Hi, next project: a small fixed-wing reconnaissance aircraft with its own catapult, for fire and mountain rescue services. They fly it themselves from forest clearings with no runway, and they pay for every repair. It will come down in scrub most days, so a damaged wing has to be a quick swap from their own stores.

It carries 1.5 kg in the nose, on our usual payload mount (a 110 mm spigot held by four radial M4 screws), with a clear view ahead and down. I want two hours in the air, 65 to 110 km/h, and 1,000 W of drive on the 37 V packs the crews already charge. It should leave the catapult at 19 m/s. Wingspan 3.2 m at most. Catapult with aircraft on it, 4 m of ground at most. Packed, nothing longer than 1.8 m, and the whole set under 45 kg, because two people carry it. The ground is never level, so allow 100 mm up or down on either side. Rain, dust, -20 to +40 °C. A broken line or a flat battery must never set the catapult off, and pressing the button with no aircraft on it must do nothing.

We'd build 200 sets a year. Aim for a build cost of 14,000 euros without cameras, and 250 for a spare wing panel. In house we have milling, turning, laser cutting, bending, welding, thermoforming, wood routing, several kinds of 3D printing and a small board line. Castings, mouldings, extrusions, forgings, composite lay-up, springs and coatings come from suppliers we know. Tell me what you'd build and where it's weak.

**Design reasoning**

## What the shot and the landing ask

I allow 11.2 kg for the loaded aircraft and 2.35 kg for the carriage, both estimates. Reaching 19 m/s in 2.3 m takes 19² / (2 × 2.3) = 78 m/s², or 8 g, and 13.55 kg × 78 = 1,060 N on average, plus 29 N for a slope of 12.5°.

The wing has about 0.94 m². At 19 m/s it needs a lift coefficient of 110 N / (0.5 × 1.225 × 19² × 0.94) = 0.53, or 0.59 at the 18 m/s I now expect. How far that is from the stall isn't shown: the wing's highest lift coefficient, trimmed by its elevons, must be worked out before the first launch.

## Choosing the layout

| Question | Chosen | Rejected, and why |
|---|---|---|
| Launch energy | Compressed air | Rubber cords: for the same work their pull starts at twice the mean, 2.2 kN, held on a trigger while the crew stands near. They also weaken in the cold. |
| Rail | 3.1 m in two halves, 2.3 m stroke | One 1.8 m piece: about 1 m of stroke, so 18 g on cameras and airframe |
| Cylinder | The rail's own 50 mm bore, rope 1:1 | Half the stroke with 2:1 rope: twice the force, a 71 mm bore and a moving sheave |
| Landing | 5 m² parachute and air cushion | Belly landing at 19 m/s: 2.0 kJ, against 250 J at 6.7 m/s under the canopy |
| Aircraft | Tailless, swept, pusher | A front propeller stands in the camera's view; a tail is one more thing to break |

## One extrusion as cylinder, track and keel

The 6063 profile holds the bore, a 76 mm track above it and a keel below. At 10 bar the piston gives 1,963 mm² × 1 MPa = 1.96 kN, about 1,850 N after friction, and 1,080 N on average as the air expands. A 4 mm rope runs from piston to carriage over a sheave at the head. Its terminals are rated at 10 kN.

The receiver hangs under the rail and holds about 5.2 l. Its hoop stress is 1 MPa × 71 / (2 × 2.5) = 14 MPa.

With the carriage drawn back about 0.95 m, carriage and piston both lie in the front half, so the rail parts without unreeving the rope.

## Firing only when told to

Receiver pressure and a 53 N spring hold a poppet on its 24 mm seat. Pilot air behind a 50 mm piston opens it: (452 + 53) N / 1,963 mm² = 2.6 bar. The pilot line stands empty until the button is pressed, so a burst line or flat battery cannot fire it.

An empty carriage would arrive with about 1.6 kJ (estimate), more than its buffers can take. A magnet in the aircraft's belly therefore closes two reed switches, one on top of the other on the rear stop, and the button works only through both. Each draws its own relay, which then holds itself while the button is pressed, because the switches open as soon as the carriage moves. A single switch and relay would let an empty shot go when one contact sticks or is bridged, so the two pairs stand in series, each switch on two cores of its own. Both switches are fed straight from the button, so that two cores crushed together draw one relay at most.

As one pair hides a fault in the other, two adapters come with the set, to go between the interlock lead and the compressor box. Each bridges one switch and leaves the other in circuit. Every day, with the receiver empty, the crew fits each in turn and presses the button: the pilot valve must click with the aircraft on the carriage, and stay silent without it.

## Stopping the carriage

A loaded shot leaves 0.5 × 2.35 × 19² = 424 J in the carriage. Two 360 J buffers take it with 16 kN on the head. Levered about the barrel's lower edge, the M10 neck screw sees 16 × 94 / 61.5 = 24.5 kN, against a proof load of 34.8 kN.

## A wing that can be swapped

Each panel carries an 18 × 2 mm 7075 tube, which slides into a socket in the body. At 6 g the tube carries about 131 N m / 363 mm³ = 360 MPa, against roughly 500 MPa yield. The spar has a plywood web and two 14 × 1 mm 7075 caps. Alone they would see 105 N m / (29 mm × 14 mm²) = 260 MPa; skins and web share the load. A printed link across the joint is meant to break first in a hard landing.

## Axes

| Axis | Needs | Has |
|---|---|---|
| Carriage | 1,090 N mean, with the slope | 1,080 N mean, 1,850 N peak; just short |
| Sheave | 2 × 1.85 = 3.7 kN | Two 6200 bearings, about 4.7 kN static |
| Propeller, direct, 7,000 rpm | 1,000 W / 733 rad/s = 1.36 N m | 1.0 N m steady, 1.4 peak |
| Elevon servo | About 0.2 N m at 110 km/h, hinge coefficient 0.3 | 0.4 steady, 0.9 peak |
| Turret roll | 0.9 kg × 5 mm off balance = 0.04 N m | 0.25 N m |
| Turret tilt | 0.5 kg × 5 mm = 0.02 N m; 0.34 N m at the shot's peak of 137 m/s² | 0.1 steady, 0.28 peak; short in the shot, so the ball must be balanced to 3 mm |
| Hatch latch | 16 N × 0.3 × 34 mm = 0.16 N m | 0.2 steady, 0.5 peak |

## Materials and processes at 200 sets

| Pieces | Material | Process, and what it asks |
|---|---|---|
| Rail halves | 6063-T6 | Extruded with our own die, sawn, routed; one section throughout |
| Head, front leg plate, rear stop | 6061-T6 | Milled |
| Valve, pistons, turret housings | 6061-T6, acetal | Turned; round shapes with few cross holes |
| Receiver | 6061-T6 | Sawn tube, turned ends welded on |
| Carriage and cradle plates | 6061-T6 | Laser cut flat |
| Compressor box, ground shoe | 5052-H32 | Laser cut and bent |
| Body shells, wing skins | PC sheet | Thermoformed, routed; split at the parting plane |
| Frames, ribs, spars | Plywood | Laser cut, tenoned, bonded |
| Hatches, root ribs, fork, camera ball | PA12 | Powder printed; no tooling |
| Elevons, nose strips | Spruce | Sawn |
| Lens cap | HDPE | Blow moulded |

Laminated skins would be lighter, but six per set means 1,200 lay-ups a year. Formed sheet serves both the build cost and the spare wing.

Motor, blades, servos, cameras, packs, parachute, compressor, buffers and track rollers are bought.

## Wiring and air lines

Each pack has its own 30 A fuse ahead of an arming plug on the right wing stub. The avionics are fed separately, and a small backup pack keeps servos and autopilot alive. Where the two supplies meet on the autopilot, plain diodes would reach an estimated 191 °C against 150 allowed. Two ideal diodes, transistors of at most 15 mΩ when hot, stand there instead: at 5 A one loses 5² × 0.015 = 0.38 W, which at 100 K/W warms it by 38 K. The first board must confirm it. Every wing has one blind-mate servo plug. A slip ring carries power and video through the turret's roll axis. On the catapult, the interlock lead unplugs at the compressor box. A 6 mm pipe under the receiver takes the pilot air from this box to the valve.

## Building and mending it

Head, sheave, receiver and box go onto the front rail. The carriage runs on, the piston goes into the rear half, and the halves are joined. In the aircraft, trays, spar and frames are bonded into the lower shell before the upper one closes it.

To change a wing, the crew undoes the link and one pin screw and pulls the panel off. Wing servos come out through covers underneath; boards come out through the battery bay.

## Check against the brief

| Target | Verdict |
|---|---|
| 1.5 kg on the 110 mm mount | Met; launch presses it into its seat with about 205 N |
| View ahead and down | Met; 120° of tilt, endless roll, propeller behind |
| Two hours | To be tested; 740 Wh × 0.9 / 2 h allows 333 W |
| 65 to 110 km/h | To be tested; lift coefficient 0.59 at 65 km/h |
| 1,000 W at 37 V | Peak 1.4 N m × 733 rad/s = 1,026 W, too close to count as met until the seller confirms it; missed when steady, 730 W at 7,000 rpm. If the buyer, still to be asked, needs it steady, the motor must give 1.36 N m throughout |
| 19 m/s off the rail | Missed; with port losses I estimate about 18, to be tested. The mean pull must rise by 19² / 18² − 1 = 11% through a higher filling pressure, still to be worked out together with recoil, sheave load and safety valve |
| Span 3.2 m | Met, 2.82 m |
| 4 m of ground | Met, about 3.3 m |
| 1.8 m packed | Met, 1.64 m for the front half |
| 45 kg | To be weighed; budget 35.5 kg, piece-by-piece estimate 39.5 kg |
| 100 mm up or down on either side | Met, about ±120 mm at each front foot, in steps |
| Weather | To be tested |
| Broken line, flat battery | Met by the valve's layout |
| No empty shot | Met, also with one reed or relay stuck; test each pair by itself daily, with its adapter |
| Wing swap | Met; two link screws and one pin screw free a panel, and its servo plug parts with it |
| 14,000 and 250 euros | Not costed, which must be done before release; formed skins, laser-cut wood, untooled prints and the breaking link serve them |

Weak spots I must still fix:
- The buffers cannot survive an empty shot at 10 bar, so nobody may bridge the interlock, and both test adapters must be off before the receiver is filled. Their ratings need a seller's confirmation. They also push about 15 mm above the middle of the carriage plate's thickness, which bends it: beside its front window it would see up to 16,000 N × 15.5 mm / 250 mm³ = 990 MPa, against 276 MPa yield. It needs ribs or a thicker section there, still to be sized and then tested. The model below still lacks the two test adapters, the higher filling pressure that the table asks for and the hard-floor restraint that this list asks for; they, the carriage plate, the costing and the receiver's assessment hold up its release.
- The aircraft, with its PC skins, is about 0.7 kg over its 10.5 kg budget. Its skins, 1.1 mm on the body and 0.8 mm on the wings, must become lighter, or speed and endurance be proven at 11.2 kg.
- On a hard floor the two ground stakes cannot take the 1,850 N recoil. There the ground shoe needs eyes and straps to fixed points ahead and behind, sized for the recoil and the buffers' jolt; they add to the weight carried. An eye for each hook, the straps' length and stretch, and the shoe's section are still to be worked out, for both loads together: the front strap, stretched by the recoil, springs back on top of the jolt. Until then nobody may fire on a hard floor.
- At its safety valve's 11 bar the receiver holds 57 bar·l, above the 50 at which European vessel rules begin. It must pass their conformity assessment, welds included, at the valve's final setting.

design.py (build123d, millimetres) builds the pieces and their assembly, and ends with product, the parts list, where each made piece names the folder of its shop programs. Its other words: bodies: what moves as one, the first standing still; joins: how the copies of a body hold; joints: a tree, each at 0 in the pose drawn; stops: copies that meet at the end of a range; loops: pins that close a linkage; couples: gears, screws, belts and cables; springs: their two ends; cables: drawn only; order: each copy with the way it comes from, and how far; show: about six seconds of the product at work; beside: lies by the product; yearly: how many are made in a year; spec: the ratings, loads, sizes and flows of such a product; drives: what moves each axis; tools: tool points with their payload. Part 1 of 7:

FILE: design.py
import math
from bisect import bisect
from functools import cache
from itertools import accumulate
from typing import NamedTuple

from build123d import *


# Rail frame: origin on the bore's axis under the sheave, y aft along the rail.
# Aircraft frame: origin at the nose joint on the parting plane, y aft, x toward the left wing.
RAIL_SLOPE, RAIL_Y, RAIL_HEIGHT = 12.5, -17.5, 738
SEAT_Y, SEAT_Z, SEAT_PITCH = -86, 175, 3
RAIL = Pos(0, RAIL_Y, RAIL_HEIGHT) * Rot(-RAIL_SLOPE, 0, 0)
SEAT = Pos(0, SEAT_Y, SEAT_Z) * Rot(-SEAT_PITCH, 0, 0)
CRAFT = RAIL * SEAT

# Rail: an extruded air cylinder with a track on top and a keel below
BORE, BARREL, PORT, NECK_PORT = 50, 56, 22, 33.5
TRACK_W, TRACK_LOW, TRACK_TOP, NECK_W = 76, 37, 42, 32
KEEL_W, KEEL_LOW, KEEL_BOLT = 12, -41, -34.5
RAIL_FRONT, RAIL_LENGTH, JOINT_T, GASKET_T, GASKET_RECESS = 104, 1470, 16, 1, 0.4
JOINT_Y = RAIL_FRONT + RAIL_LENGTH + JOINT_T
RAIL_END = JOINT_Y + JOINT_T + RAIL_LENGTH
SLOT_X, SLOT_W, SLOT_L, SLOT_PITCH, SLOT_COUNT = 24, 8, 58, 65, 22
VENT_Y, VENT_D = 2310, 12
DRAW_X, DRAW_Z = 37, 0
DOWEL, DOWEL_X, DOWEL_Z, DOWEL_DEEP = (6, 16), 9, 33, 11
FOLD_Z, FOLD_EYE, LUG_T, TONGUE, TONGUE_LOW = -58, 14, 4, (-19.5, 24), -50
LUG_SCREWS_Z = (-37, -45)
STROKE = 2300

# Head, sheave and rope
HEAD_T, HEAD_TONGUE, HEAD_TONGUE_W, HEAD_LOW, HEAD_TOP, HEAD_POST = 50, 16, 24, -55, 76, 16
SHEAVE_R, CHEEK_R, CHEEK_T = 31, 39, 5
ROPE_D, ROPE_Z, SHEAVE_BEARING = 4, 2 * SHEAVE_R, (10, 30, 9)
CHEEK_BOLTS = [(46, 11), (46, -11)]
KEEPER_Y, KEEPER_T, KEEPER_FOOT, KEEPER_SCREW_X = 68, 10, 5, 22
BUFFER_X, BUFFER_Z, PLUNGER_D, PLUNGER_L = 20, 66, 8, 64
BUFFER_D, BUFFER_L, BUFFER_NECK, BUFFER_NECK_L, BUFFER_STROKE = 25, 120, 16, 36, 60
AIR_PORT_Y, AIR_PORT_D, VALVE_SCREWS, BLEED_Z = 86, 18, (38, 18), -47

# Receiver and firing valve
TANK_Z, TANK_D, TANK_WALL, TANK_FRONT, TANK_LENGTH = -84, 76, 2.5, 112, 1340
VALVE_FRONT, VALVE_CAP_T, FINE_PITCH = 11, 6, 1.5
VALVE_SEAT, THROAT, VALVE_LIFT, STEM_D, POPPET_D, POPPET_ROOM = 104, 24, 12, 12, 32, 46
AIR_BAR = 10
CAP_THREAD, CAP_SPIGOT, TANK_THREAD, TANK_SPIGOT = 54, 16, 70, 26
PILOT_L, PILOT_FLOOR, PILOT_GAP, BUMPER_T = 25, 8, CAP_SPIGOT + 1, 3
COIL = {"wire": 2.5, "outer": 32, "active_coils": 4, "free_length": 48, "fitted_length": 32}  # 53 N shut, 93 N open
PIPE_Z, PIPE_D, PIPE_WALL, PIPE_END, COLLET = -144, 6, 1, 1180, 5.92
BAR_W, BAR_LOW, BAR_L, BAR_WING = 14, -153, 104, 29
BAR_SCREW_X, BAR_SCREWS_Y, BAR_SEAT, BAR_NOTCH = 8, (46, AIR_PORT_Y), -131, (8, 12)
LINK_W, LINK_T, SEALING_RING = 9, 6, (8, 5.1, 1)
CLAMP_T, CLAMP_BAND, CLAMP_Y, POST_T, POST_BAND, EAR_X, EAR_LOW, KEEL_PLAY = 8, 3.5, 445, 10, 4.5, 14, -45, 0.2
COLLAR_PLAY, SLIT, SLIT_EAR, SLIT_SCREW_Z = 0.1, 2, 8, -131

# Bipod
LEG_X, LEG_Y, LEG_Z, LEG_SPLAY, LEG_LENGTH = 68, 170, -123, 24.5, 635
LEG_D, LEG_WALL, LEG_TOP, LEG_STEP = 32, 2, -12, 469
LEG_PLATE_T, LEG_PAD, LEG_PAD_TOP, BRACKET_TOP, BRACKET_LOW, BRACKET_RING, BRACKET_BLOCK = 6, 4.5, 14, -84, 29, 44, (-46, -21)
JAW, JAW_LOCK, JAW_STOW = 16, 21, (10, 19.2)
SHIN_D, SHIN_WALL, SHIN_TOP, SHIN_END = 25, 2, 200, 604
LEG_PIN, LEG_PITCH, LEG_HOLES, FOOT_D, LEG_FOLD = 270, 27, 11, 55, 90
LEG_BUSH_L, LEG_BUSH_PLAY, LEG_PLUG_L = 20, 0.15, 44
BUTTON_D, BUTTON_CASE, BUTTON_PROUD, BUTTON_TRAVEL = 6, 10, 2.5, 5.5

# Compressor box
BOX_X, BOX_OUT, BOX_Y, BOX_Z, BOX_T, BOX_FLANGE = 53, 131, (952, 1318), (-95, 20), 1.5, 22
BOX_TABS_Y, BOX_TAB, EARTHS_AT = (965, 1085, 1185, 1305), 14, [(68, 1040), (63, 962)]
BOX_CLAMPS_Y, BOX_SCREWS_Z, BOX_HOLD_Z = (BOX_Y[0] - 13, BOX_Y[1] + 13), (0, -50), -25
GAUGE_X, GAUGE_Y, AIR_BLOCK_Z = 92, 1296, (-54, -12)
DISPLAY_AT, DISPLAY_SIZE, SWITCH_AT, SWITCH_SIZE, SOCKET_AT = (1250, -36), (60, 30), (1185, -30), (22, 30), (1250, -76)
COMPRESSOR_Y, ACCUMULATOR_Y, PILOT_VALVE_Y = 1022, 1145, 1276

# Carriage
ANVIL_T = 4.4  # the head of an M8 button screw
PULL_BLOCK, PULL_SCREW_X = (96, 20, 26), 39
CARRIAGE_NOSE, HEAD_NOTCH_W, HEAD_NOTCH_Y = 40, BARREL + 6, RAIL_FRONT + ANVIL_T + PLUNGER_L
PULL_Y = HEAD_NOTCH_Y + BUFFER_NECK_L - PULL_BLOCK[1]
CARRIAGE_Y, CARRIAGE_L, CARRIAGE_W, DECK_Z, DECK_T = PULL_Y - CARRIAGE_NOSE, 332, 120, 48, 5
ROLLER, ROLLER_Z = (8, 24, 15), 28  # yoke track roller NATR8
ROLLER_X, ROLLERS_Y, SLIPPER_X, SLIPPERS_Y, WHEEL_BLOCK_Y = (TRACK_W + ROLLER[1]) / 2 + 0.4, (177, 446), 45, (258, 406), 226  # 0.4 of play to each extruded edge
WHEEL, WHEEL_GAP, WHEEL_BLOCK_X, WHEEL_BLOCK_LOW = (6, 19, 6), 2.5, (40, 52), 21.5
TAIL_SIZE, TAIL_LOW, TAIL_AXLE, TAIL_EYE, SAFETY_PIN = (20, 48, 30), 44, 13, 37, 8
CROSS_BAR, CRADLE_X, CRADLE_T, CROSS_SCREW_X = 20, 97, 5, 25
CROSS_BARS_Y = (339, CARRIAGE_Y + CARRIAGE_L - CROSS_BAR / 2)
LAUNCH_X, LAUNCH_Y, LAUNCH_Z, LAUNCH_PIN, SHOE_SCREWS = 108, 534, -10, (5, 36), [(551, -24), (573, -24)]
FRONT_LUG_Y, FRONT_LUG_Z, FRONT_SHOE_L, FRONT_SHOE_SCREWS = 254, -47, 36, [(9, -10), (28, -10)]
LUG_HALF, LAUNCH_LUG_T, LEDGE_L, LEDGE_T, FUNNEL = 5, 8, 28, 5, 10
TAIL_Y, STOP_SIZE, STOP_SLOT, STOP_BUFFER, STOP_EYE = CARRIAGE_Y + CARRIAGE_L, (40, 96, 32), 24, 15, 12
STOP_Y, STOP_SCREW_Y = TAIL_Y + STROKE + TAIL_EYE - STOP_EYE, 52

# Interlock against an empty shot
INTERLOCK_MAGNET, INTERLOCK_MAGNET_Z = (15, 8), -29
REED, REED_Y, REED_SIDE, REED_SCREWS = (15, 32, 7), 78, 4, [(7, 10), (7, -10)]  # its case, and its place on the rear stop
LEAD_D, CLIP_W, CLIP_T, CLIP_LOOP, CLIP_REACH, CLIPS_Y = 4, 12, 1.6, 8.6, 11, [1690 + 300 * k for k in range(5)]
RELAY, RELAY_AT, RELAY_FEET, INTERLOCK_AT, INTERLOCK_TAIL, INTERLOCK_PLUG_END = (20, 44, 22), (114, 1288), (15, -15), (104, -62), 15, 39.5
SECOND_RELAY_AT = (118, 1140)

# Centre body: y, half width, depth under the parting, height over it, fullness above and below
BODY_ROWS = [(0, 59, 77, 45, 1.85, 2.3), (60, 63, 77, 52, 2.0, 2.3), (130, 68, 76, 64, 2.2, 2.3), (200, 73, 75, 73, 2.3, 2.3),
             (305, 81, 72, 82, 2.4, 2.3), (420, 88, 65, 89, 2.4, 2.3), (520, 85, 56, 87, 2.4, 2.3), (610, 72, 46, 77, 2.3, 2.3),
             (690, 53, 37, 61, 2.2, 2.2), (750, 39, 30, 47, 2.1, 2.1), (796, 29, 26, 33, 2.0, 2.0)]
BODY_END = BODY_ROWS[-1][0]
NOSE_Z, THRUST_Z, BLEND = -16, 3, 16
SHELL = 1.1
SKIRT = 4  # the forming tools go on so far past the parting
BOND, GLUE, SEAM = 0.08, 0.1, 0.6  # half the glue line between two shells; the one round a frame; the gap at hatches and wing joints
CHUTE_BAY, BATTERY_BAY, CUSHION_BAY = (32, 315), (355, 665), (29, 300)
FRAME_T, PLY = 6, 4
FRONT_FRAME_Y, MAIN_FRAME_Y, HOOP_Y, REAR_FRAME_Y = 25, 312, 352, 662
LAUNCH_RIB_X, STUB_FORMERS_X = LAUNCH_X - (LAUNCH_LUG_T + FRAME_T) / 2, (160, 223)
FLOOR_Z, TRAY_Z, LATCH_SHELF_Z = -30, -25, 68
PACK_W, PACK_L, PACK_H, PACK_Y, STRAPS_Y = 46, 255, 74, 372, (440, 560)
LATCH_SHELF_T, SHELF_SCREWS, BUSH = 3, [(9.5, 72.5), (-9.5, 72.5)], (7.9, 6)
LATCH_Y, LATCH_Z, HATCH_PIN, HATCH_SCREW_Y = 334, 85.8, (35, 52), 650
HATCH_THROW, HATCH_SLIP, HATCH_SPRING_SEAT, SILL, SILL_T = 55, 2, (62, 42), 4, 1
HATCH_COIL = {"wire": 1.1, "outer": 18, "active_coils": 11, "free_length": 90, "fitted_length": 25}  # 16 N
HATCH_PADS, PAD_T = [((-20, 6), (548, 598)), ((6, 30), (608, 658))], 0.6
CUSHION_SIDES, CUSHION_SEAM, TETHER_AT = [(58, CUSHION_BAY[0]), (59.8, 46), (64.4, 100), (69, 150), (76, CUSHION_BAY[1])], 0.3, (52, 44)
MAGNETS_AT, MAGNET, COVER_HOOK, LOW_WINDOW = (24, 288), (8, 3), (24, 4), -66
COVER_RIB_T, COVER_RIB_TOP, COVER_RIBS_Y = 2.4, -61, (38, 100, 163, 225, MAGNETS_AT[1] - 4)
CUSHION_Y, INFLATOR_Y, INLET_Y, INLET_W, INLET_DEEP, RAMP_T = 204, 96, (366, 436), 40, 14, 2
AUTOPILOT, AUTOPILOT_Z, POWER_BOARD, POWER_BOARD_Z, BOARD_T, BOARD_LIFT = (76, 50), 21, (80, 60), 10, 1.6, 6
PHASE_WAY, BRIDLE_EYE, BRIDLE_OUT, BRIDLE_IN, GNSS_X, CONTROLLER_AT = (-47, -2), (46, 24), 297, (38, 673), -25, (-65, 500)
ARMING_PLUG, ARMING_Y, ARMING_Z, RIB_WAY = (8, 16), 424, 19, (385, 5)
# Plugs and solder pads on the boards: x, and height over the board's middle. The power board hangs upside down, facing forward.
AUTOPILOT_PLUGS = {"power": (-38, -6), "right servo": (-38, 11), "modem": (38, -4), "left servo": (38, 11), "payload": (-21, -25), "airspeed": (-9, -25), "backup": (6, -25), "inflator": (25, -25),
                   "receiver": (-15, 25), "latch": (15, 25)}
POWER_PLUGS = {"autopilot": (-40, -5), "modem": (40, -5), "payload": (40, 14), "throttle": (22, -30)}
PACK_PADS, CONTROLLER_PADS = [(11, 13), (21, 13), (-11, 13), (-21, 13)], [(5, -13), (-5, -13)]  # plus, minus
PLUG_PEG = 4.6  # from the edge to the peg of a Micro-Fit socket
PITOT_X, PITOT_Y = -172, 92
ANTENNA_X, ANTENNA_Z, ANTENNA_Y, ANTENNA_L = 286, 4, 489, 89

# Wing stations: x, leading edge, trailing edge, height over the chord, depth under it, reflex
# The reflex, a sag of the rear of the section, trims the tailless wing at 23 m/s with its elevons level
SWEEP, DROOP = 24, 0.6
ROOT_X, KINK_X, TAPER_X, TIP_X = 305, 417, 1165, 1405
ROOT_LEAD, CHORD = 186, 335
SKIN = 0.8
EDGE, EDGE_CHAMFER, NOSE_GAIN = 1.3, 0.7, 0.4  # each skin's height and chamfer at the trailing edge; what its wall gains at the nose, more near the body
TAN_SWEEP, COS_SWEEP = math.tan(math.radians(SWEEP)), math.cos(math.radians(SWEEP))


def lead(x):
    return ROOT_LEAD + (x - ROOT_X) * TAN_SWEEP


ROOT_ROW = (ROOT_X, ROOT_LEAD, 424, 25, 11, 0)
STUB_ROWS = [(40, 44, 583, 50, 32, 0), (70, 72, 565, 42, 25, 0), (105, 95, 544, 35, 19, 0), (150, 117, 517, 31, 15, 0), (225, 150, 472, 27, 12, 0), ROOT_ROW]
KINK_ROW, TAPER_ROW = [(x, lead(x), lead(x) + CHORD, 22.5, 10, 4) for x in (KINK_X, TAPER_X)]
TIP_ROWS = [TAPER_ROW, (1230, 598, 908, 21, 10, 3.5), (1290, 627, 911, 19, 9, 3), (1345, 662, 914, 16, 8, 2), (1380, 694, 916, 13, 7, 1), (TIP_X, 726, 917, 10, 6, 0)]
JOINER_Y, JOINER_Z, JOINER_D, JOINER_WALL, JOINER_X, SOCKET_D, SOCKET_WALL = 300, 5, 18, 2, (105, 473), 20, 0.9
PIN_Y, PIN_Z, PIN_D, PIN_LOCK_X = 202, 3, 5, 291
LOCK_Y, LOCK_X, LOCK_TOP, PLUG_Y, ROOT_RIB_W = 223, (296, 315), 28, 345, 20
SPAR_AT, SPAR_T, SPAR_X, RIB_T, RIB_PITCH, JOINER_RIB_X, SERVO_RIB_X = 122, 4, (328, 1290), 3, 58, 466, 972
RIBS_X = [SERVO_RIB_X if k == 9 else JOINER_RIB_X + k * RIB_PITCH for k in range(1, 13)]  # one stands aside for the servo
ROOT_FORMER_X, KINK_RIBS_X, TIP_FORMERS_X = 372, (420, 478), [RIBS_X[-1] + k * RIB_PITCH for k in (1, 2, 3)]
FLANGE_T, FLANGE_W, FLANGE_END_W, BOX_WALL, NOSE_STRIP, EDGE_PLY, EDGE_RISE = 1, 14, 6, 2.4, 7, 13, 0.7
TENON, JOINER_TENON = 6, 10
ELEVON_X, ELEVON_CHORD, ELEVON_GAP, SERVO_THROW = (705, 1163), 55, 2.5, 25  # the elevon follows by 22 degrees
SERVO_U, SERVO_V, SERVO_Z, LINK_U, LINK_Z = 285, -94, 3.5, 309, -17.5  # along and square to the elevon's hinge
FIN_T, FIN_DEPTH, FIN_RAKE, FIN_SCREWS_Y = 2, 95, 28, (770, 840)  # the rake lays its lower edge level with the ground

# Nose and turret
RING_D, RING_L, SPIGOT_D, ADAPTER_L, CAP_D = 122, 28, 110, 26, 142
PLATE_Y, PLATE_D, PLATE_T, PLATE_PCD, ROLL_PCD = -RING_L - ADAPTER_L, 137, 8, 130, 62
CAP_ROWS = [(PLATE_Y - 0.3, 71, 0), (-66, 71, 0), (-82, 71.4, -0.7), (-108, 73, -4), (-135, 74, -7.5), (-160, 71, -8.5), (-180, 62, -6.5), (-197, 49, -4), (-210, 32, -1), (-213, 27, 0)]  # y, radius, rise
CAP_WALL, CAP_END, CAP_EDGE, KEY_PIN = 1.6, -210, 8, (4, 8)
CAP_FLAT = Plane((0, 26, CAP_END), z_dir=(0, -0.65, 0.76))
BALL_Y, BALL_R, BALL_HALF, BALL_FACE, FORK_R, FORK_BACK, FORK_SEAM, FORK_WALL = -137, 58, 42, -44, 62, 70, 26, 2.4
ZOOM_AT, THERMAL_AT, CAMERA_BACK = (4, -10), (4, 23), 17
STANDOFF_L, TRUNNION_PCD = 35, 27

# Drive
MOUNT_D, MOUNT_T, MOUNT_PCD, MOTOR_PCD, MOTOR_D, MOTOR_L, TAIL_RING_L = 56, 12, 48, 30, 42, 56, 14
AIR_WAY, MOUNT_SCREW_TURN, CONE_SCREW_TURN = (22, 21, 26.4), 52, 37  # width, inner and outer radius
CONE_D, CONE_L, BLADE_X, BLADE_L, BLADE_PIN = 60, 62, 18, 200, 8.7
HOOK_X, HOOK_Z, BAND_D = -6.8, 10.3, 1.5

X, Y, Z = Vector(1, 0, 0), Vector(0, 1, 0), Vector(0, 0, 1)
ON_BASE = (Align.CENTER, Align.CENTER, Align.MIN)
PITCH = {2: 0.4, 2.5: 0.45, 3: 0.5, 4: 0.7, 5: 0.8, 6: 1.0, 8: 1.25, 10: 1.5, 16: 2.0, 9.73: 0.907}
G18 = 9.73  # pipe thread G1/8


# ---------------------------------------------------------------- features and places

class Bore(NamedTuple):
    """A drilled hole from its mouth: plain, tapped or reamed, with a countersink's diameter or a counterbore's (diameter, depth)."""
    at: tuple
    along: Vector
    d: float
    deep: float
    tap: bool = False
    through: bool = True
    ream: bool = False
    sink: float = 0
    counter: tuple = ()

    def seat(self, lift=0.0):
        """Where a screw's head bears."""
        return facing(Vector(self.at) - self.along * (lift - (self.counter[1] if self.counter else 0)), -self.along)


def facing(at, way):
    return Location(Plane(Vector(at), z_dir=Vector(way)))


def station(y, x=0, z=0):
    """A cross-section's frame: its x and y are x and z, and its z points forward."""
    return Location(Plane((x, y, z), x_dir=X, z_dir=-Y))


def aft(y, x=0, z=0):
    return Location(Plane((x, y, z), x_dir=X, z_dir=Y))


def side(x, y=0, z=0):
    """A side view's frame: its x and y are y and z."""
    return Location(Plane((x, y, z), x_dir=Y, z_dir=X))


def twin(place, flip="y"):
    """The same place on the right-hand side, for a piece that is symmetric along its own axis flip."""
    plane = Plane(place)
    at, along, up = (Vector(-v.X, v.Y, v.Z) for v in (plane.origin, plane.x_dir, plane.z_dir))
    return Location(Plane(at, x_dir=-along if flip == "x" else along, z_dir=-up if flip == "z" else up))


def both(place, flip="y"):
    return [place, twin(place, flip)]


def ring_of(radius, count, start=0):
    return [(radius * math.cos(a), radius * math.sin(a)) for a in (math.radians(start + 360 * k / count) for k in range(count))]


def radial(radius, z, count, start, d, deep, **kind):
    return [Bore((x * radius, y * radius, z), Vector(-x, -y, 0), d, deep, **kind) for x, y in ring_of(1, count, start)]


def corners(width, height):
    return [(i * width / 2, j * height / 2) for i in (1, -1) for j in (1, -1)]


def mirrored(half):
    """A symmetric outline from its right half."""
    return [*half, *[(-x, y) for x, y in reversed(half) if x]]


def outline(points, radius=0, mode=Mode.ADD):
    """Adds a polygon, with rounded corners if a radius is given, to the open sketch."""
    turn = sum(a[0] * b[1] - a[1] * b[0] for a, b in zip(points, [*points[1:], points[0]]))
    face = Face(Wire.make_polygon(points if turn > 0 else points[::-1]))
    add(face.fillet_2d(radius, face.vertices()) if radius else face, mode=mode)


def circles(spots, d, mode=Mode.SUBTRACT):
    with Locations(*spots):
        Circle(d / 2, mode=mode)


def block(x, y, z, mode=Mode.ADD):
    """Adds the box that spans these three ranges to the open part."""
    with Locations((min(x), min(y), min(z))):
        Box(*(abs(b - a) for a, b in (x, y, z)), align=Align.MIN, mode=mode)


def peg(at, way, d, length, mode=Mode.ADD):
    with Locations(facing(at, way)):
        Cylinder(d / 2, length, align=ON_BASE, mode=mode)


def drill(bores):
    """Cuts these holes in the open part; a blind tapped hole has its core drilled three pitches deeper."""
    cutters = []
    for b in bores:
        mouth = Plane(Vector(b.at), z_dir=b.along)
        cutters.append(Solid.make_cylinder(b.d / 2, b.deep, mouth))
        if b.tap and not b.through:
            cutters.append(Solid.make_cylinder(round(b.d - PITCH[b.d], 1) / 2, b.deep + 3 * PITCH[b.d], mouth))
        if b.counter:
            cutters.append(Solid.make_cylinder(b.counter[0] / 2, b.counter[1], mouth))
        if b.sink:
            cutters.append(Solid.make_cone(b.sink / 2, 0, b.sink / 2, mouth))
    if cutters:
        add(cutters, mode=Mode.SUBTRACT)


class Turned(NamedTuple):
    """A lathe piece along z: outside and inside as (diameter, z) from the low end up; grooves outside, recesses inside and fine threads as (diameter, from, to)."""
    outside: list
    inside: list = []
    grooves: list = []
    recesses: list = []
    male: list = []
    female: list = []


def turn(shape):
    """Revolves a lathe piece into the open part."""
    inside = shape.inside or [(0, shape.outside[0][1]), (0, shape.outside[-1][1])]
    revolve(Face(Wire.make_polygon([(d / 2, 0, z) for d, z in [*shape.outside, *reversed(inside)]])), Axis.Z)
    for d, low, high in shape.grooves:
        revolve(Face(Wire.make_polygon([(d / 2, 0, low), (d, 0, low), (d, 0, high), (d / 2, 0, high)])), Axis.Z, mode=Mode.SUBTRACT)
    for d, low, high in shape.recesses:
        peg((0, 0, low), Z, d, high - low, Mode.SUBTRACT)


def turned(shape, bores=()):
    with BuildPart() as piece:
        turn(shape)
        drill(bores)
    return piece.part


@cache
def sleeve(d, bore, length, start=0):
    """A plain tube, ring or pin along z."""
    with BuildPart() as piece:
        with BuildSketch(Plane.XY.offset(start)):
            Circle(d / 2)
            if bore:
                Circle(bore / 2, mode=Mode.SUBTRACT)
        extrude(amount=length)
    return piece.part


def folded(corners, t, r):
    """The section of a bent sheet, from the corners of its middle line and its inner radius."""
    with BuildSketch() as section:
        with BuildLine():
            FilletPolyline(*corners, radius=r + t / 2)
        trace(line_width=t)
    return section.sketch


# ---------------------------------------------------------------- standard parts

HEADS = {"ISO4762": {2: (3.8, 2), 3: (5.5, 3), 4: (7, 4), 5: (8.5, 5), 6: (10, 6), 8: (13, 8), 10: (16, 10)},
         "ISO7380": {3: (5.7, 1.65), 4: (7.6, 2.2), 5: (9.5, 2.75), 6: (10.5, 3.3), 8: (14, 4.4)},
         "ISO10642": {3: (6.72, 1.86), 4: (8.96, 2.48), 5: (11.2, 3.1)}, "ISO7045": {2: (4, 1.6), 3: (5.6, 2.4)}, "TAPPING": {2.2: (4.2, 1.8), 2.9: (5.5, 2.4)}}
NUTS = {3: (5.5, 2.4, 4), 5: (8, 4.7, 6.2), 6: (10, 5.2, 7), 8: (13, 6.8, 9.2), 10: (16, 8.4, 11.4)}  # ISO 10511: flats, hexagon, height
SCREWS = {  # stainless A4-80
    "Head screw": ("ISO4762", 5, 60), "Neck screw": ("ISO4762", 10, 70), "Cheek bolt": ("ISO4762", 5, 45), "Sheave axle": ("ISO4762", 10, 50), "Joint screw": ("ISO4762", 5, 20),
    "Draw bolt": ("ISO4762", 8, 45), "Lug screw": ("ISO7380", 4, 12), "Fold bolt": ("ISO7380", 6, 65), "Ground shoe screw": ("ISO4762", 5, 16),
    "Stop screw": ("ISO4762", 5, 40), "Anvil screw": ("ISO7380", 8, 30), "Keeper screw": ("ISO4762", 5, 12), "Valve screw": ("ISO4762", 6, 55), "Pilot bar screw": ("ISO4762", 4, 16),
    "Keel screw": ("ISO4762", 5, 16), "Collar screw": ("ISO4762", 4, 16), "Leg pivot": ("ISO7380", 8, 50), "Leg lock": ("ISO7380", 6, 45), "Leg plate screw": ("ISO4762", 5, 16),
    "Box screw": ("ISO7380", 5, 10), "Earth screw": ("ISO7380", 5, 10), "Unit screw": ("ISO7380", 4, 8), "Slipper screw": ("ISO4762", 4, 20), "Roller bolt": ("ISO7380", 8, 35), "Pull block screw": ("ISO7380", 8, 20),
    "Cross bar screw": ("ISO7380", 8, 20), "Cradle screw": ("ISO7380", 8, 20), "Push shoe screw": ("ISO4762", 4, 12), "Front shoe screw": ("ISO7380", 4, 16),
    "Launch lug screw": ("ISO4762", 3, 16), "Board screw": ("ISO7045", 3, 12), "Shelf screw": ("TAPPING", 2.9, 13), "Latch servo screw": ("TAPPING", 2.2, 9.5), "Latch screw": ("ISO7045", 2, 8), "Tether screw": ("TAPPING", 2.2, 6.5),
    "Lock screw": ("ISO7380", 4, 12), "Pin lock screw": ("ISO7380", 3, 8), "Servo pad screw": ("TAPPING", 2.2, 6.5), "Servo screw": ("TAPPING", 2.2, 9.5),
    "Crank screw": ("ISO4762", 2, 10), "Link screw": ("ISO4762", 2, 12), "Horn screw": ("TAPPING", 2.2, 13), "Fin screw": ("TAPPING", 2.9, 9.5),
    "Mount screw": ("ISO4762", 3, 16), "Motor screw": ("ISO10642", 4, 16), "Cone screw": ("ISO7380", 3, 6), "Yoke screw": ("ISO4762", 3, 8), "Blade pin": ("ISO4762", 3, 25),
    "Payload screw": ("ISO10642", 4, 12), "Adapter screw": ("ISO4762", 3, 10), "Turret deck screw": ("ISO7380", 3, 6), "Fork screw": ("ISO10642", 3, 8),
    "Trunnion screw": ("ISO4762", 3, 8), "Fork cheek screw": ("TAPPING", 2.9, 9.5), "Ball screw": ("TAPPING", 2.9, 13), "Camera screw": ("ISO7045", 2, 6), "Camera plate screw": ("TAPPING", 2.9, 9.5),
    "Slip ring screw": ("ISO7045", 2, 4), "Poppet screw": ("ISO10642", 5, 20), "Wheel screw": ("ISO7380", 6, 16), "Wheel block screw": ("ISO4762", 4, 16), "Tail block screw": ("ISO4762", 6, 35),
    "Reed screw": ("ISO7380", 3, 20), "Clip screw, thread lock": ("ISO7380", 5, 10), "Relay screw, thread lock": ("ISO7380", 4, 8)}


@cache
def make_screw(kind, d, length):
    across, high = HEADS[kind][d]
    head = {"ISO4762": [(across, 0), (across, 0.9 * high), (0.9 * across, high)], "ISO10642": [(across, 0)],
            "ISO7380": [(across, 0), (across, 0.15 * high), (0.9 * across, 0.4 * high), (0.4 * across + 0.25 * d, high)]}.get(kind, [(across, 0), (across, 0.45 * high), (0.6 * across, high)])
    tip = [(0.2 * d, -length), (d, 0.8 * d - length)] if kind == "TAPPING" else [(0.78 * d, -length), (d, 0.11 * d - length)]
    top = head[-1][1]
    with BuildPart() as piece:
        turn(Turned([*tip, (d, -high if kind == "ISO10642" else 0), *head]))
        with BuildSketch(Plane.XY.offset(top)):
            if kind in ("ISO7045", "TAPPING"):
                Rectangle(0.5 * across, 0.2 * d)
                Rectangle(0.2 * d, 0.5 * across)
            else:
                RegularPolygon(0.4 * d if kind == "ISO4762" else 0.3 * d, 6, major_radius=False)
        extrude(amount=-0.55 * high, mode=Mode.SUBTRACT)
    return piece.part


@cache
def make_nut(d):
    flats, hexagon, high = NUTS[d]
    with BuildPart() as piece:
        with BuildSketch():
            RegularPolygon(flats / 2, 6, major_radius=False)
        extrude(amount=hexagon)
        with Locations((0, 0, hexagon)):
            Cone(0.47 * flats, 0.4 * flats, high - hexagon, align=ON_BASE)
        Hole(d / 2)
    return piece.part


def make_plain_nut(d, flats, high):
    with BuildPart() as piece:
        with BuildSketch():
            RegularPolygon(flats / 2, 6, major_radius=False)
            Circle(d / 2, mode=Mode.SUBTRACT)
        extrude(amount=high)
    return piece.part


def make_insert(d, length):
    return sleeve(d + 1, d, length, -length)


@cache
def make_flanged_nut():
    return turned(Turned([(4.1, -5.5), (4.1, 0), (10, 0), (10, 0.8)], [(3, -5.5), (3, 0.8)]))


def make_inner_ring(d, outside, width):
    return sleeve(d + 0.32 * (outside - d), d, width)


def make_outer_ring(d, outside, width):
    return sleeve(outside, d + 0.32 * (outside - d) + 0.6, width)


@cache
def make_o_ring(bore, cord):
    with BuildPart() as piece:
        Torus((bore + cord) / 2, cord / 2)
    return piece.part


@cache
def make_push_in(elbow):
    """G1/8 fitting for 6 mm tube; an elbow's tube leaves along x."""
    with BuildPart() as piece:
        peg((0, 0, -6), Z, G18, 6)
        with BuildSketch():
            RegularPolygon(6.5, 6, major_radius=False)
        extrude(amount=5)
        peg((0, 0, 5), Z, 11.8, 15 if elbow else 14)
        if elbow:
            peg((0, 0, 14), X, 11.4, 21)
            peg((0, 0, 14), X, 4.2, 21, Mode.SUBTRACT)
            peg((8, 0, 14), X, COLLET, 13, Mode.SUBTRACT)
        else:
            peg((0, 0, 2), Z, COLLET, 17, Mode.SUBTRACT)
        peg((0, 0, -6), Z, 4.4, 20, Mode.SUBTRACT)
    return piece.part


def make_safety_valve():
    with BuildPart() as piece:
        turn(Turned([(G18, -6), (G18, 0), (11, 0), (11, 18), (4, 18), (4, 24)]))
        with BuildSketch():
            RegularPolygon(6.5, 6, major_radius=False)
        extrude(amount=5)
        with Locations(Location((0, 0, 29), (90, 0, 0))):
            Torus(7.4, 0.6)
    return piece.part


@cache
def make_buffer(d, length, stud, stud_length):
    return turned(Turned([(stud, -stud_length), (stud, 0), (d, 0), (d, length - 3), (d - 5, length)]))


@cache
def make_unit(x, y, z, radius=2):
    """A bought unit in a plain case, standing on z = 0."""
    with BuildPart() as piece:
        with BuildSketch():
            RectangleRounded(x, y, radius)
        extrude(amount=z)
    return piece.part


# ---------------------------------------------------------------- launcher: rail
# Head and joint plates are centred on the bore by a mandrel as they are screwed on, and bedded in flange sealant.

PORTS = corners(2 * PORT, 2 * PORT)
FRONT_RAIL, REAR_RAIL = station(RAIL_FRONT + RAIL_LENGTH), station(RAIL_END)
BRACKET_SCREWS_Y = (LEG_Y - 12, LEG_Y + 8)
KEEL_SCREWS_Y = (*BRACKET_SCREWS_Y, CLAMP_Y, *BOX_CLAMPS_Y)
NECK_HOLLOW = (7.5, NECK_W / 2 - 3)
STOP_SCREWS = [(way * sum(NECK_HOLLOW) / 2, STOP_Y + STOP_SCREW_Y) for way in (1, -1)]
SLOTS_Z = [RAIL_LENGTH / 2 + (k - (SLOT_COUNT - 1) / 2) * SLOT_PITCH for k in range(SLOT_COUNT)]
PORT_BORES = [Bore((x, y, z), way, 5, 14, tap=True) for x, y in PORTS for z, way in ((0, Z), (RAIL_LENGTH, -Z))]
FRONT_RAIL_BORES = PORT_BORES + [Bore((0, NECK_PORT, RAIL_LENGTH), -Z, 10, 24, tap=True),
                                 *[Bore((-KEEL_W / 2, KEEL_BOLT, RAIL_FRONT + RAIL_LENGTH - y), X, 5, KEEL_W, tap=True) for y in KEEL_SCREWS_Y]]
CLIP_TAPS = [Bore((0, KEEL_LOW, RAIL_END - y), Y, 5, 10, tap=True, through=False) for y in CLIPS_Y]
REAR_RAIL_BORES = PORT_BORES + [Bore((-BARREL / 2, 0, RAIL_END - VENT_Y), X, VENT_D, BARREL), *CLIP_TAPS,
                                *[Bore((x, TRACK_TOP, RAIL_END - y), -Y, 5, TRACK_TOP - TRACK_LOW, tap=True) for x, y in STOP_SCREWS]]


@cache
def rail_section():
    with BuildSketch() as section:
        RectangleRounded(BARREL, BARREL, 6)
        outline(mirrored([(KEEL_W / 2, KEEL_LOW), (KEEL_W / 2, 0), (NECK_W / 2, 0), (NECK_W / 2, TRACK_LOW), (TRACK_W / 2, TRACK_LOW), (TRACK_W / 2, TRACK_TOP)]), 0.8)
        Circle(BORE / 2, mode=Mode.SUBTRACT)
        with Locations(*[(x, (BARREL / 2 + TRACK_LOW) / 2) for x, _ in STOP_SCREWS]):
            RectangleRounded(NECK_HOLLOW[1] - NECK_HOLLOW[0], TRACK_LOW - BARREL / 2, 1, mode=Mode.SUBTRACT)
        circles([(0, NECK_PORT)], 8.5)
        circles(PORTS, 4.2)
    return section.sketch


def rail(bores):
    with BuildPart() as piece:
        extrude(rail_section(), amount=RAIL_LENGTH)
        with BuildSketch(Plane((0, TRACK_TOP, 0), x_dir=Z, z_dir=Y)):
            with Locations(*[(z, x) for z in SLOTS_Z for x in (SLOT_X, -SLOT_X)]):
                SlotOverall(SLOT_L, SLOT_W)
        extrude(amount=TRACK_LOW - TRACK_TOP, mode=Mode.SUBTRACT)
        drill(bores)
    return piece.part


def make_front_rail():
    return rail(FRONT_RAIL_BORES)


def make_rear_rail():
    return rail(REAR_RAIL_BORES)


JOINT_PLATES = [station(JOINT_Y), station(JOINT_Y) * Rot(0, 180, 0)]
JOINT_SCREWS = [Bore((x, y, 0), Z, 5.5, JOINT_T, counter=(9.5, 6)) for x, y in PORTS]
DRAW_BORES = [Bore((x, DRAW_Z, 0), Z, 8.5, JOINT_T) for x in (DRAW_X, -DRAW_X)]
LUG_BORES = [Bore((x, y, JOINT_T / 2), X if x < 0 else -X, 4, 10, tap=True, through=False) for x in TONGUE for y in LUG_SCREWS_Z]
DOWEL_BORES = [Bore((x, DOWEL_Z, 0), Z, DOWEL[0] + play, DOWEL_DEEP, through=False, sink=7.2) for x, play in ((DOWEL_X, 0.1), (-DOWEL_X, 0.2))]  # its own dowel is bonded in, the other plate's enters
JOINT_BORES = JOINT_SCREWS + DRAW_BORES + DOWEL_BORES + LUG_BORES
LUGS = [plate * Location(Plane((x, 0, 0), x_dir=Z, z_dir=-X)) for plate in JOINT_PLATES for x in (TONGUE[0], TONGUE[1] + LUG_T)]
FOLD_AT = (TONGUE[1] + LUG_T, JOINT_Y, FOLD_Z)


def make_joint_plate():
    """The two plates close metal to metal over and under the gasket, which their recesses squeeze by a fifth. The track is dressed flush across them."""
    ears, waist = DRAW_X + 9, BARREL / 2
    upper = [(ears, -10), (ears, 9), (waist, 14), (waist, waist), (NECK_W / 2, waist), (NECK_W / 2, TRACK_LOW), (TRACK_W / 2, TRACK_LOW), (TRACK_W / 2, TRACK_TOP)]
    with BuildPart() as piece:
        with BuildSketch():
            outline([(TONGUE[0], TONGUE_LOW), (TONGUE[1], TONGUE_LOW), (TONGUE[1], -29), *mirrored(upper), (TONGUE[0], -29)])
            fillet(vertices().filter_by_position(Axis.Y, -30, 23), 5)
            fillet(vertices().filter_by(lambda v: v.Y > waist - 1 and abs(v.X) < waist + 1), 3.5)
            Circle(BORE / 2, mode=Mode.SUBTRACT)
        extrude(amount=JOINT_T)
        with BuildSketch():
            RectangleRounded(BARREL + 2, BARREL + 2, 4.5)
        extrude(amount=GASKET_RECESS, mode=Mode.SUBTRACT)
        drill(JOINT_BORES)
    return piece.part


def make_joint_gasket():
    with BuildPart() as piece:
        with BuildSketch():
            RectangleRounded(BARREL, BARREL + 1, 4)
            circles([(0, 0)], BORE + 0.6)
        extrude(amount=GASKET_T / 2, both=True)
    return piece.part


def make_fold_lug():
    """Joins a joint plate to the bolt on which the rear half hangs while it is swung up and drawn tight."""
    pivot = (0, FOLD_Z)
    with BuildPart() as piece:
        with BuildSketch():
            outline([(0.5, -31.5), (JOINT_T - 0.5, -31.5), (JOINT_T - 0.5, TONGUE_LOW + 2), (5, FOLD_Z - 4), (0.5, FOLD_Z)], 1.5)
            circles([pivot], FOLD_EYE, Mode.ADD)
            circles([pivot], 6.3)
            circles([(JOINT_T / 2, z) for z in LUG_SCREWS_Z], 4.5)
        extrude(amount=LUG_T)
    return piece.part


FOLD_SPACER = Turned([(12, 0), (12, -2 * TONGUE[0])], [(6.5, 0), (6.5, -2 * TONGUE[0])])


def make_fold_spacer():
    return turned(FOLD_SPACER)


SHOE_T, SHOE_W, SHOE_L = 6, 120, 100
STAKE, STAKE_T, STAKE_L, STAKE_POINT, STAKE_X = 30, 4, 400, 55, 29
SLOPE_TAN, SLOPE_COS = math.tan(math.radians(RAIL_SLOPE)), math.cos(math.radians(RAIL_SLOPE))
SHOE_HEEL = (SHOE_T / 2, (SHOE_T / 2 - RAIL_HEIGHT) / SLOPE_COS + (RAIL_END + SHOE_T / 2) * SLOPE_TAN)
SHOE_LINE = [(SHOE_T / 2, TRACK_TOP), SHOE_HEEL, (SHOE_HEEL[0] + SHOE_L * SLOPE_COS, SHOE_HEEL[1] + SHOE_L * SLOPE_COS * SLOPE_TAN)]
SHOE_BEND = 8
GROUND_SHOE_SCREWS = [Bore((SHOE_T, z, x), -X, 5.5, SHOE_T) for x, z in PORTS]


def make_ground_shoe():
    """Closes the bore, with a breather, and lies flat on the ground."""
    along, up = Vector(SLOPE_COS, SLOPE_COS * SLOPE_TAN, 0), Vector(-SLOPE_COS * SLOPE_TAN, SLOPE_COS, 0)
    with BuildPart() as piece:
        extrude(folded(SHOE_LINE, SHOE_T, SHOE_BEND), amount=SHOE_W / 2, both=True)
        with BuildSketch(Plane.YZ):
            for way in (1, -1):
                outline([(TRACK_TOP, way * 30), (TRACK_TOP, way * SHOE_W / 2), (-30, way * SHOE_W / 2)])
        extrude(amount=SHOE_T, mode=Mode.SUBTRACT)
        drill([*GROUND_SHOE_SCREWS, Bore((SHOE_T, 0, 0), -X, 11, SHOE_T)])
        with BuildSketch(Plane(Vector(*SHOE_HEEL), x_dir=along, z_dir=up)):
            with Locations(*[Location((SHOE_L / 2, x), -45) for x in (STAKE_X, -STAKE_X)]):
                outline(angle_section(STAKE + 1, STAKE_T + 2), 1)
        extrude(amount=SHOE_T, both=True, mode=Mode.SUBTRACT)
    return piece.part


def angle_section(leg, wall):
    return [(0, 0), (leg, 0), (leg, wall), (wall, wall), (wall, leg), (0, leg)]


def make_ground_stake():
    """Driven 330 deep through the ground shoe, each takes half of the 1850 N of recoil. On a floor they lie beside it."""
    rise = math.tan(math.radians(STAKE_POINT))
    with BuildPart() as piece:
        with BuildSketch():
            outline(angle_section(STAKE, STAKE_T))
        extrude(amount=STAKE_L)
        split(bisect_by=Plane((0, 0, STAKE_L), z_dir=(rise, rise, 1)), keep=Keep.BOTTOM)
    return piece.part


STOP_FLOOR = STOP_EYE + TAIL_SIZE[1] - TAIL_EYE + STOP_BUFFER
STOP_PLACE = Pos(0, STOP_Y, TRACK_TOP)
STOP_BORES = [*[Bore((x, y - STOP_Y, STOP_SIZE[2]), -Z, 5.5, STOP_SIZE[2]) for x, y in STOP_SCREWS], Bore((0, STOP_FLOOR, ROPE_Z - TRACK_TOP), Y, 6, 12, tap=True, through=False),
              Bore((STOP_SIZE[0] / 2, STOP_EYE, ROPE_Z - TRACK_TOP), -X, SAFETY_PIN + 0.1, STOP_SIZE[0], sink=9.5)]
REED_TAPS = [Bore((x, REED_Y + y, STOP_SIZE[2]), -Z, 3, 8, tap=True, through=False) for x, y in REED_SCREWS]


def make_rear_stop():
    """A fork for the carriage's tail block."""
    with BuildPart() as piece:
        Box(*STOP_SIZE, align=(Align.CENTER, Align.MIN, Align.MIN))
        block((-STOP_SLOT / 2, STOP_SLOT / 2), (0, STOP_FLOOR), (0, STOP_SIZE[2]), Mode.SUBTRACT)
        drill(STOP_BORES + REED_TAPS)
    return piece.part

def make_safety_pin():
    """Holds the carriage in the rear stop against the full push until the crew stands clear. Its sprung ball and its lanyard are left off"""
    tip = -STOP_SIZE[0] - 8.5
    with BuildPart() as piece:
        turn(Turned([(SAFETY_PIN - 2.4, tip), (SAFETY_PIN, tip + 1.2), (SAFETY_PIN, 0), (12, 0), (12, 2.5), (SAFETY_PIN, 2.5), (SAFETY_PIN, 11.5)]))
        with Locations(Location((0, 0, 20), (90, 0, 0))):
            Torus(11.6, 0.9)
    return piece.part


# ---------------------------------------------------------------- launcher: head and piston

HEAD = station(RAIL_FRONT)
HEAD_L, HEAD_CHAMBER, GLAND_D = HEAD_T + HEAD_TONGUE, 36, 10
HEAD_SCREWS = [Bore((x, y, HEAD_T), -Z, 5.5, HEAD_T) for x, y in PORTS]
NECK_SCREW = Bore((0, NECK_PORT, HEAD_T), -Z, 10.5, HEAD_T)
ANVIL_BORES = [Bore((x, BUFFER_Z, 0), Z, 8.2, HEAD_POST) for x in (BUFFER_X, -BUFFER_X)]
CHEEK_BORES = [Bore((HEAD_TONGUE_W / 2, z, RAIL_FRONT - y), -X, 5.5, HEAD_TONGUE_W) for y, z in CHEEK_BOLTS]
KEEPER_TAPS = [Bore((x, TRACK_TOP, RAIL_FRONT - KEEPER_Y), -Y, 5, 9, tap=True, through=False) for x in (KEEPER_SCREW_X, -KEEPER_SCREW_X)]
VALVE_SPOTS = [(x, AIR_PORT_Y + y) for x, y in corners(*VALVE_SCREWS)]
BLEED = [Bore((BARREL / 2, BLEED_Z, RAIL_FRONT - AIR_PORT_Y), -X, 2, BARREL / 2 - 6), Bore((BARREL / 2, BLEED_Z, RAIL_FRONT - AIR_PORT_Y), -X, 5, 6, tap=True, through=False)]
PORT_RING = (20, 2, 1.5)  # O-ring 20 x 2 and the depth of its recess
HEAD_BORES = [*HEAD_SCREWS, NECK_SCREW, *BLEED, *ANVIL_BORES, *CHEEK_BORES, *KEEPER_TAPS, Bore((0, ROPE_Z, 0), Z, 8, HEAD_POST), Bore((0, 0, HEAD_L), -Z, GLAND_D, HEAD_L - HEAD_CHAMBER, ream=True),
              Bore((0, HEAD_LOW, RAIL_FRONT - AIR_PORT_Y), Y, AIR_PORT_D, -HEAD_LOW - 10, counter=(PORT_RING[0] + 2 * PORT_RING[1], PORT_RING[2])),
              *[Bore((x, HEAD_LOW, RAIL_FRONT - y), Y, 6, 15, tap=True, through=False) for x, y in VALVE_SPOTS]]


def make_head_block():
    """Stands on the valve's flat and leads the air into the bore. It carries the sheave, and on its post the anvils; the neck screw takes the 16 kN that stop the carriage."""
    with BuildPart() as piece:
        block((-BARREL / 2, BARREL / 2), (HEAD_LOW, HEAD_TOP), (0, HEAD_T))
        block((-BARREL, BARREL), (TRACK_TOP, HEAD_TOP), (HEAD_POST, HEAD_T), Mode.SUBTRACT)
        with BuildSketch(Plane.XY.offset(HEAD_T)):
            outline(mirrored([(HEAD_TONGUE_W / 2, -19), (HEAD_TONGUE_W / 2, 19)]), 2)
        extrude(amount=HEAD_TONGUE)
        peg((0, 0, 0), Z, 32, HEAD_CHAMBER, Mode.SUBTRACT)
        drill(HEAD_BORES)
    return piece.part


KEEPER = station(KEEPER_Y, z=TRACK_TOP)
KEEPER_BORES = [Bore((b.at[0], KEEPER_FOOT, 0), -Y, 5.5, KEEPER_FOOT) for b in KEEPER_TAPS]


def make_rope_keeper():
    """Keeps the rope on the sheave when it falls slack at the end of a shot."""
    eye = ROPE_Z - TRACK_TOP
    with BuildPart() as piece:
        with BuildSketch():
            outline(mirrored([(BARREL / 2, 0), (BARREL / 2, KEEPER_FOOT), (12, KEEPER_FOOT), (9, eye)]), 1.5)
            circles([(0, eye)], 18, Mode.ADD)
            circles([(0, eye)], 8)
        extrude(amount=KEEPER_T / 2, both=True)
        drill(KEEPER_BORES)
    return piece.part


def make_bleed_silencer():
    """Lets the air out as the carriage is pulled back, and whatever leaks past the poppet."""
    with BuildPart() as piece:
        turn(Turned([(5, -4), (5, 0), (7, 0), (7, 9), (5, 11)]))
        with BuildSketch():
            RegularPolygon(4, 6, major_radius=False)
        extrude(amount=4)
    return piece.part


GLAND = Turned([(15, -3), (15, 0), (GLAND_D + 0.06, 0), (GLAND_D + 0.06, 20), (GLAND_D - 0.8, 21)], [(ROPE_D + 0.2, -3), (ROPE_D + 0.2, 21)])
SHEAVE = Turned([(70, -11), (72, -10), (72, 10), (70, 11)], [(31, -11), (29.985, -10.5), (29.985, 9), (26, 9), (26, 11)])
SHEAVE_GROOVE = 5
PISTON_SEAL, TERMINAL = (BORE, 47, 4), (14, ROPE_D + 0.2, 16)
PISTON = Turned([(47.5, 0), (49.5, 2), (49.5, 48), (47.5, 50)], [(ROPE_D + 0.2, 0), (ROPE_D + 0.2, 25), (20, 25), (20, 50)], [(42, 10, 14.2)])
SHEAVE_SPACER = Turned([(14, 0), (14, 3)], [(10.2, 0), (10.2, 3)])


def make_sheave_spacer():
    return turned(SHEAVE_SPACER)


def make_rope_gland():
    return turned(GLAND)


def make_sheave():
    with BuildPart() as piece:
        turn(SHEAVE)
        with BuildSketch(Plane.XZ):
            with Locations((SHEAVE_R - ROPE_D / 2 + 10, 0)):
                SlotOverall(20, SHEAVE_GROOVE)
        revolve(axis=Axis.Z, mode=Mode.SUBTRACT)
    return piece.part


def make_sheave_cheek():
    back = RAIL_FRONT - HEAD_T
    with BuildPart() as piece:
        with BuildSketch():
            circles([(0, SHEAVE_R)], 2 * CHEEK_R, Mode.ADD)
            outline([(0, SHEAVE_R - CHEEK_R + 1), (36, -19), (back, -19), (back, TRACK_TOP), (18, 58)], 3)
            circles([(0, SHEAVE_R)], 10.2)
            circles([(y, SHEAVE_R + z) for y, z in ring_of(24, 6, 30)], 13)
            circles(CHEEK_BOLTS, 5.5)
        extrude(amount=CHEEK_T / 2, both=True)
    return piece.part


def make_piston_ring():
    """An O-ring presses it out. The step of its cut is left straight"""
    with BuildPart() as piece:
        add(sleeve(*PISTON_SEAL))
        block((-0.2, 0.2), (0, BORE), (0, PISTON_SEAL[2]), Mode.SUBTRACT)
    return piece.part


def make_piston():
    return turned(PISTON)


# ---------------------------------------------------------------- launcher: receiver and firing valve
# The receiver's own pressure and a spring hold the poppet on its seat, and the pilot line stands empty: a burst hose or a dead battery can't fire.
# The launch button lets air in behind the pilot piston, which pushes the poppet open against the rising pressure in the rail, so that it lands softly.
# The buffers are sized for a loaded shot; the interlock bars an empty one, and a charge that isn't used is let off at the safety valve's ring.

TANK_BORE = TANK_D - 2 * TANK_WALL
TANK_END_L, TANK_NECK = 56, 66
VALVE, TANK, TANK_CAP = aft(VALVE_FRONT, z=TANK_Z), aft(TANK_FRONT, z=TANK_Z), station(TANK_FRONT + TANK_LENGTH, z=TANK_Z)
VALVE_L = TANK_FRONT - VALVE_FRONT


def spigot(z, thread, length, cord):
    """From a shoulder at z: a land with an O-ring's groove, a relief and a fine thread."""
    land, run = thread + 1.9, z + 3 * cord + 2 * FINE_PITCH
    return Turned([(TANK_D, z), (land, z), (land, z + 3 * cord), (thread, z + 3 * cord), (thread, z + length - 1), (thread - 2, z + length)],
                  grooves=[(thread + 2.8 - 2 * cord, z + 0.85 * cord, z + 2.15 * cord), (thread - 2.4, z + 3 * cord, run)], male=[(thread, run, z + length)])


def socket(thread, length, cord):
    """What such a spigot screws into, from its mouth at 0."""
    seat, end = 3 * cord + 0.5, length + 4
    return Turned([], [(thread + 2.8, 0), (thread + 2, 1), (thread + 2, seat), (thread, seat + 1), (thread, end)], recesses=[(thread + 0.6, end - 3.5, end)], female=[(thread, seat + 1, end - 3.5)])


SEAT_AT, PILOT_STEP, POPPET_SEAL, SPRING_ROOM = VALVE_SEAT - VALVE_FRONT, PILOT_GAP + PILOT_L + VALVE_LIFT + BUMPER_T, 2, COIL["outer"] + 2
VALVE_TAIL, VALVE_MOUTH, TANK_SOCKET = spigot(VALVE_L, TANK_THREAD, TANK_SPIGOT, 3), socket(CAP_THREAD, CAP_SPIGOT, 2), socket(TANK_THREAD, TANK_SPIGOT, 3)
VALVE_BODY = Turned([(TANK_D - 0.6, 0), (TANK_D, 0.3), *VALVE_TAIL.outside],
                    [*VALVE_MOUTH.inside, (BORE + 1.2, CAP_SPIGOT + 4), (BORE, CAP_SPIGOT + 6), (BORE, PILOT_STEP), (THROAT, PILOT_STEP), (THROAT, SEAT_AT), (POPPET_ROOM, SEAT_AT), (POPPET_ROOM, VALVE_L + TANK_SPIGOT)],
                    VALVE_TAIL.grooves, VALVE_MOUTH.recesses, VALVE_TAIL.male, VALVE_MOUTH.female)
VALVE_FLAT, FLAT_SPAN = HEAD_LOW - TANK_Z, (RAIL_FRONT - HEAD_T - VALVE_FRONT - 0.1, RAIL_FRONT - VALVE_FRONT + 0.1)
VALVE_PORT = Bore((0, -VALVE_FLAT, AIR_PORT_Y - VALVE_FRONT), Y, AIR_PORT_D, VALVE_FLAT - 6)
VALVE_BORES = [Bore((x, TANK_D / 2, y - VALVE_FRONT), -Y, 6.6, TANK_D / 2 + VALVE_FLAT, counter=(11, 24)) for x, y in VALVE_SPOTS]
BAR_SPOTS = [(x, y) for x in (BAR_SCREW_X, -BAR_SCREW_X) for y in BAR_SCREWS_Y]
BAR_TAPS = [Bore((x, TANK_D / 2, y - VALVE_FRONT), -Y, 4, 8.5, tap=True, through=False) for x, y in BAR_SPOTS]
STEM_L = SEAT_AT + 0.85 * POPPET_SEAL - PILOT_GAP - PILOT_FLOOR
POPPET = Turned([(STEM_D - 1, 0), (STEM_D, 0.5), (STEM_D, STEM_L), (POPPET_D, STEM_L), (POPPET_D, STEM_L + 5), (POPPET_D - 8, STEM_L + 9)])
POPPET_BORES = [Bore((0, 0, 0), Z, 5, 14, tap=True, through=False)]
PILOT_PISTON = Turned([(48.8, 0), (49.8, 0.5), (49.8, PILOT_L - 1), (47.8, PILOT_L)], [(0, 0), (0, PILOT_FLOOR), (SPRING_ROOM, PILOT_FLOOR), (SPRING_ROOM, PILOT_L)], [(44.8, 8, 12)])
PILOT_PISTON_BORES = [Bore((0, 0, 0), Z, 5.5, PILOT_FLOOR, sink=11.2)]
TANK_END = TANK_SOCKET._replace(outside=[(TANK_D, 0), (TANK_D, TANK_END_L), (TANK_BORE - 0.4, TANK_END_L), (TANK_BORE - 0.4, TANK_END_L + 3), (TANK_BORE - 2, TANK_END_L + 4)],
                                inside=[*TANK_SOCKET.inside, (TANK_NECK, TANK_SPIGOT + 4), (TANK_NECK, TANK_END_L + 4)])
TANK_PLUG, VALVE_PLUG = spigot(0, TANK_THREAD, TANK_SPIGOT, 3), spigot(0, CAP_THREAD, CAP_SPIGOT, 2)
RECEIVER_CAP = TANK_PLUG._replace(outside=[(TANK_D - 2, -8), (TANK_D, -7), *TANK_PLUG.outside], inside=[(0, -8), (0, 2), (56, 2), (56, TANK_SPIGOT)])
RECEIVER_CAP_BORES = [Bore((0, z, -8), Z, G18, 10, tap=True) for z in (0, -20)]
VALVE_CAP = VALVE_PLUG._replace(outside=[(TANK_D - 2, -VALVE_CAP_T), (TANK_D, 1 - VALVE_CAP_T), *VALVE_PLUG.outside])
VALVE_CAP_BORES = [Bore((0, 0, -VALVE_CAP_T), Z, 3, VALVE_CAP_T + CAP_SPIGOT), Bore((0, 0, -VALVE_CAP_T), Z, 5, 10, tap=True, through=False)]
BAR_FRONT = VALVE_FRONT - VALVE_CAP_T
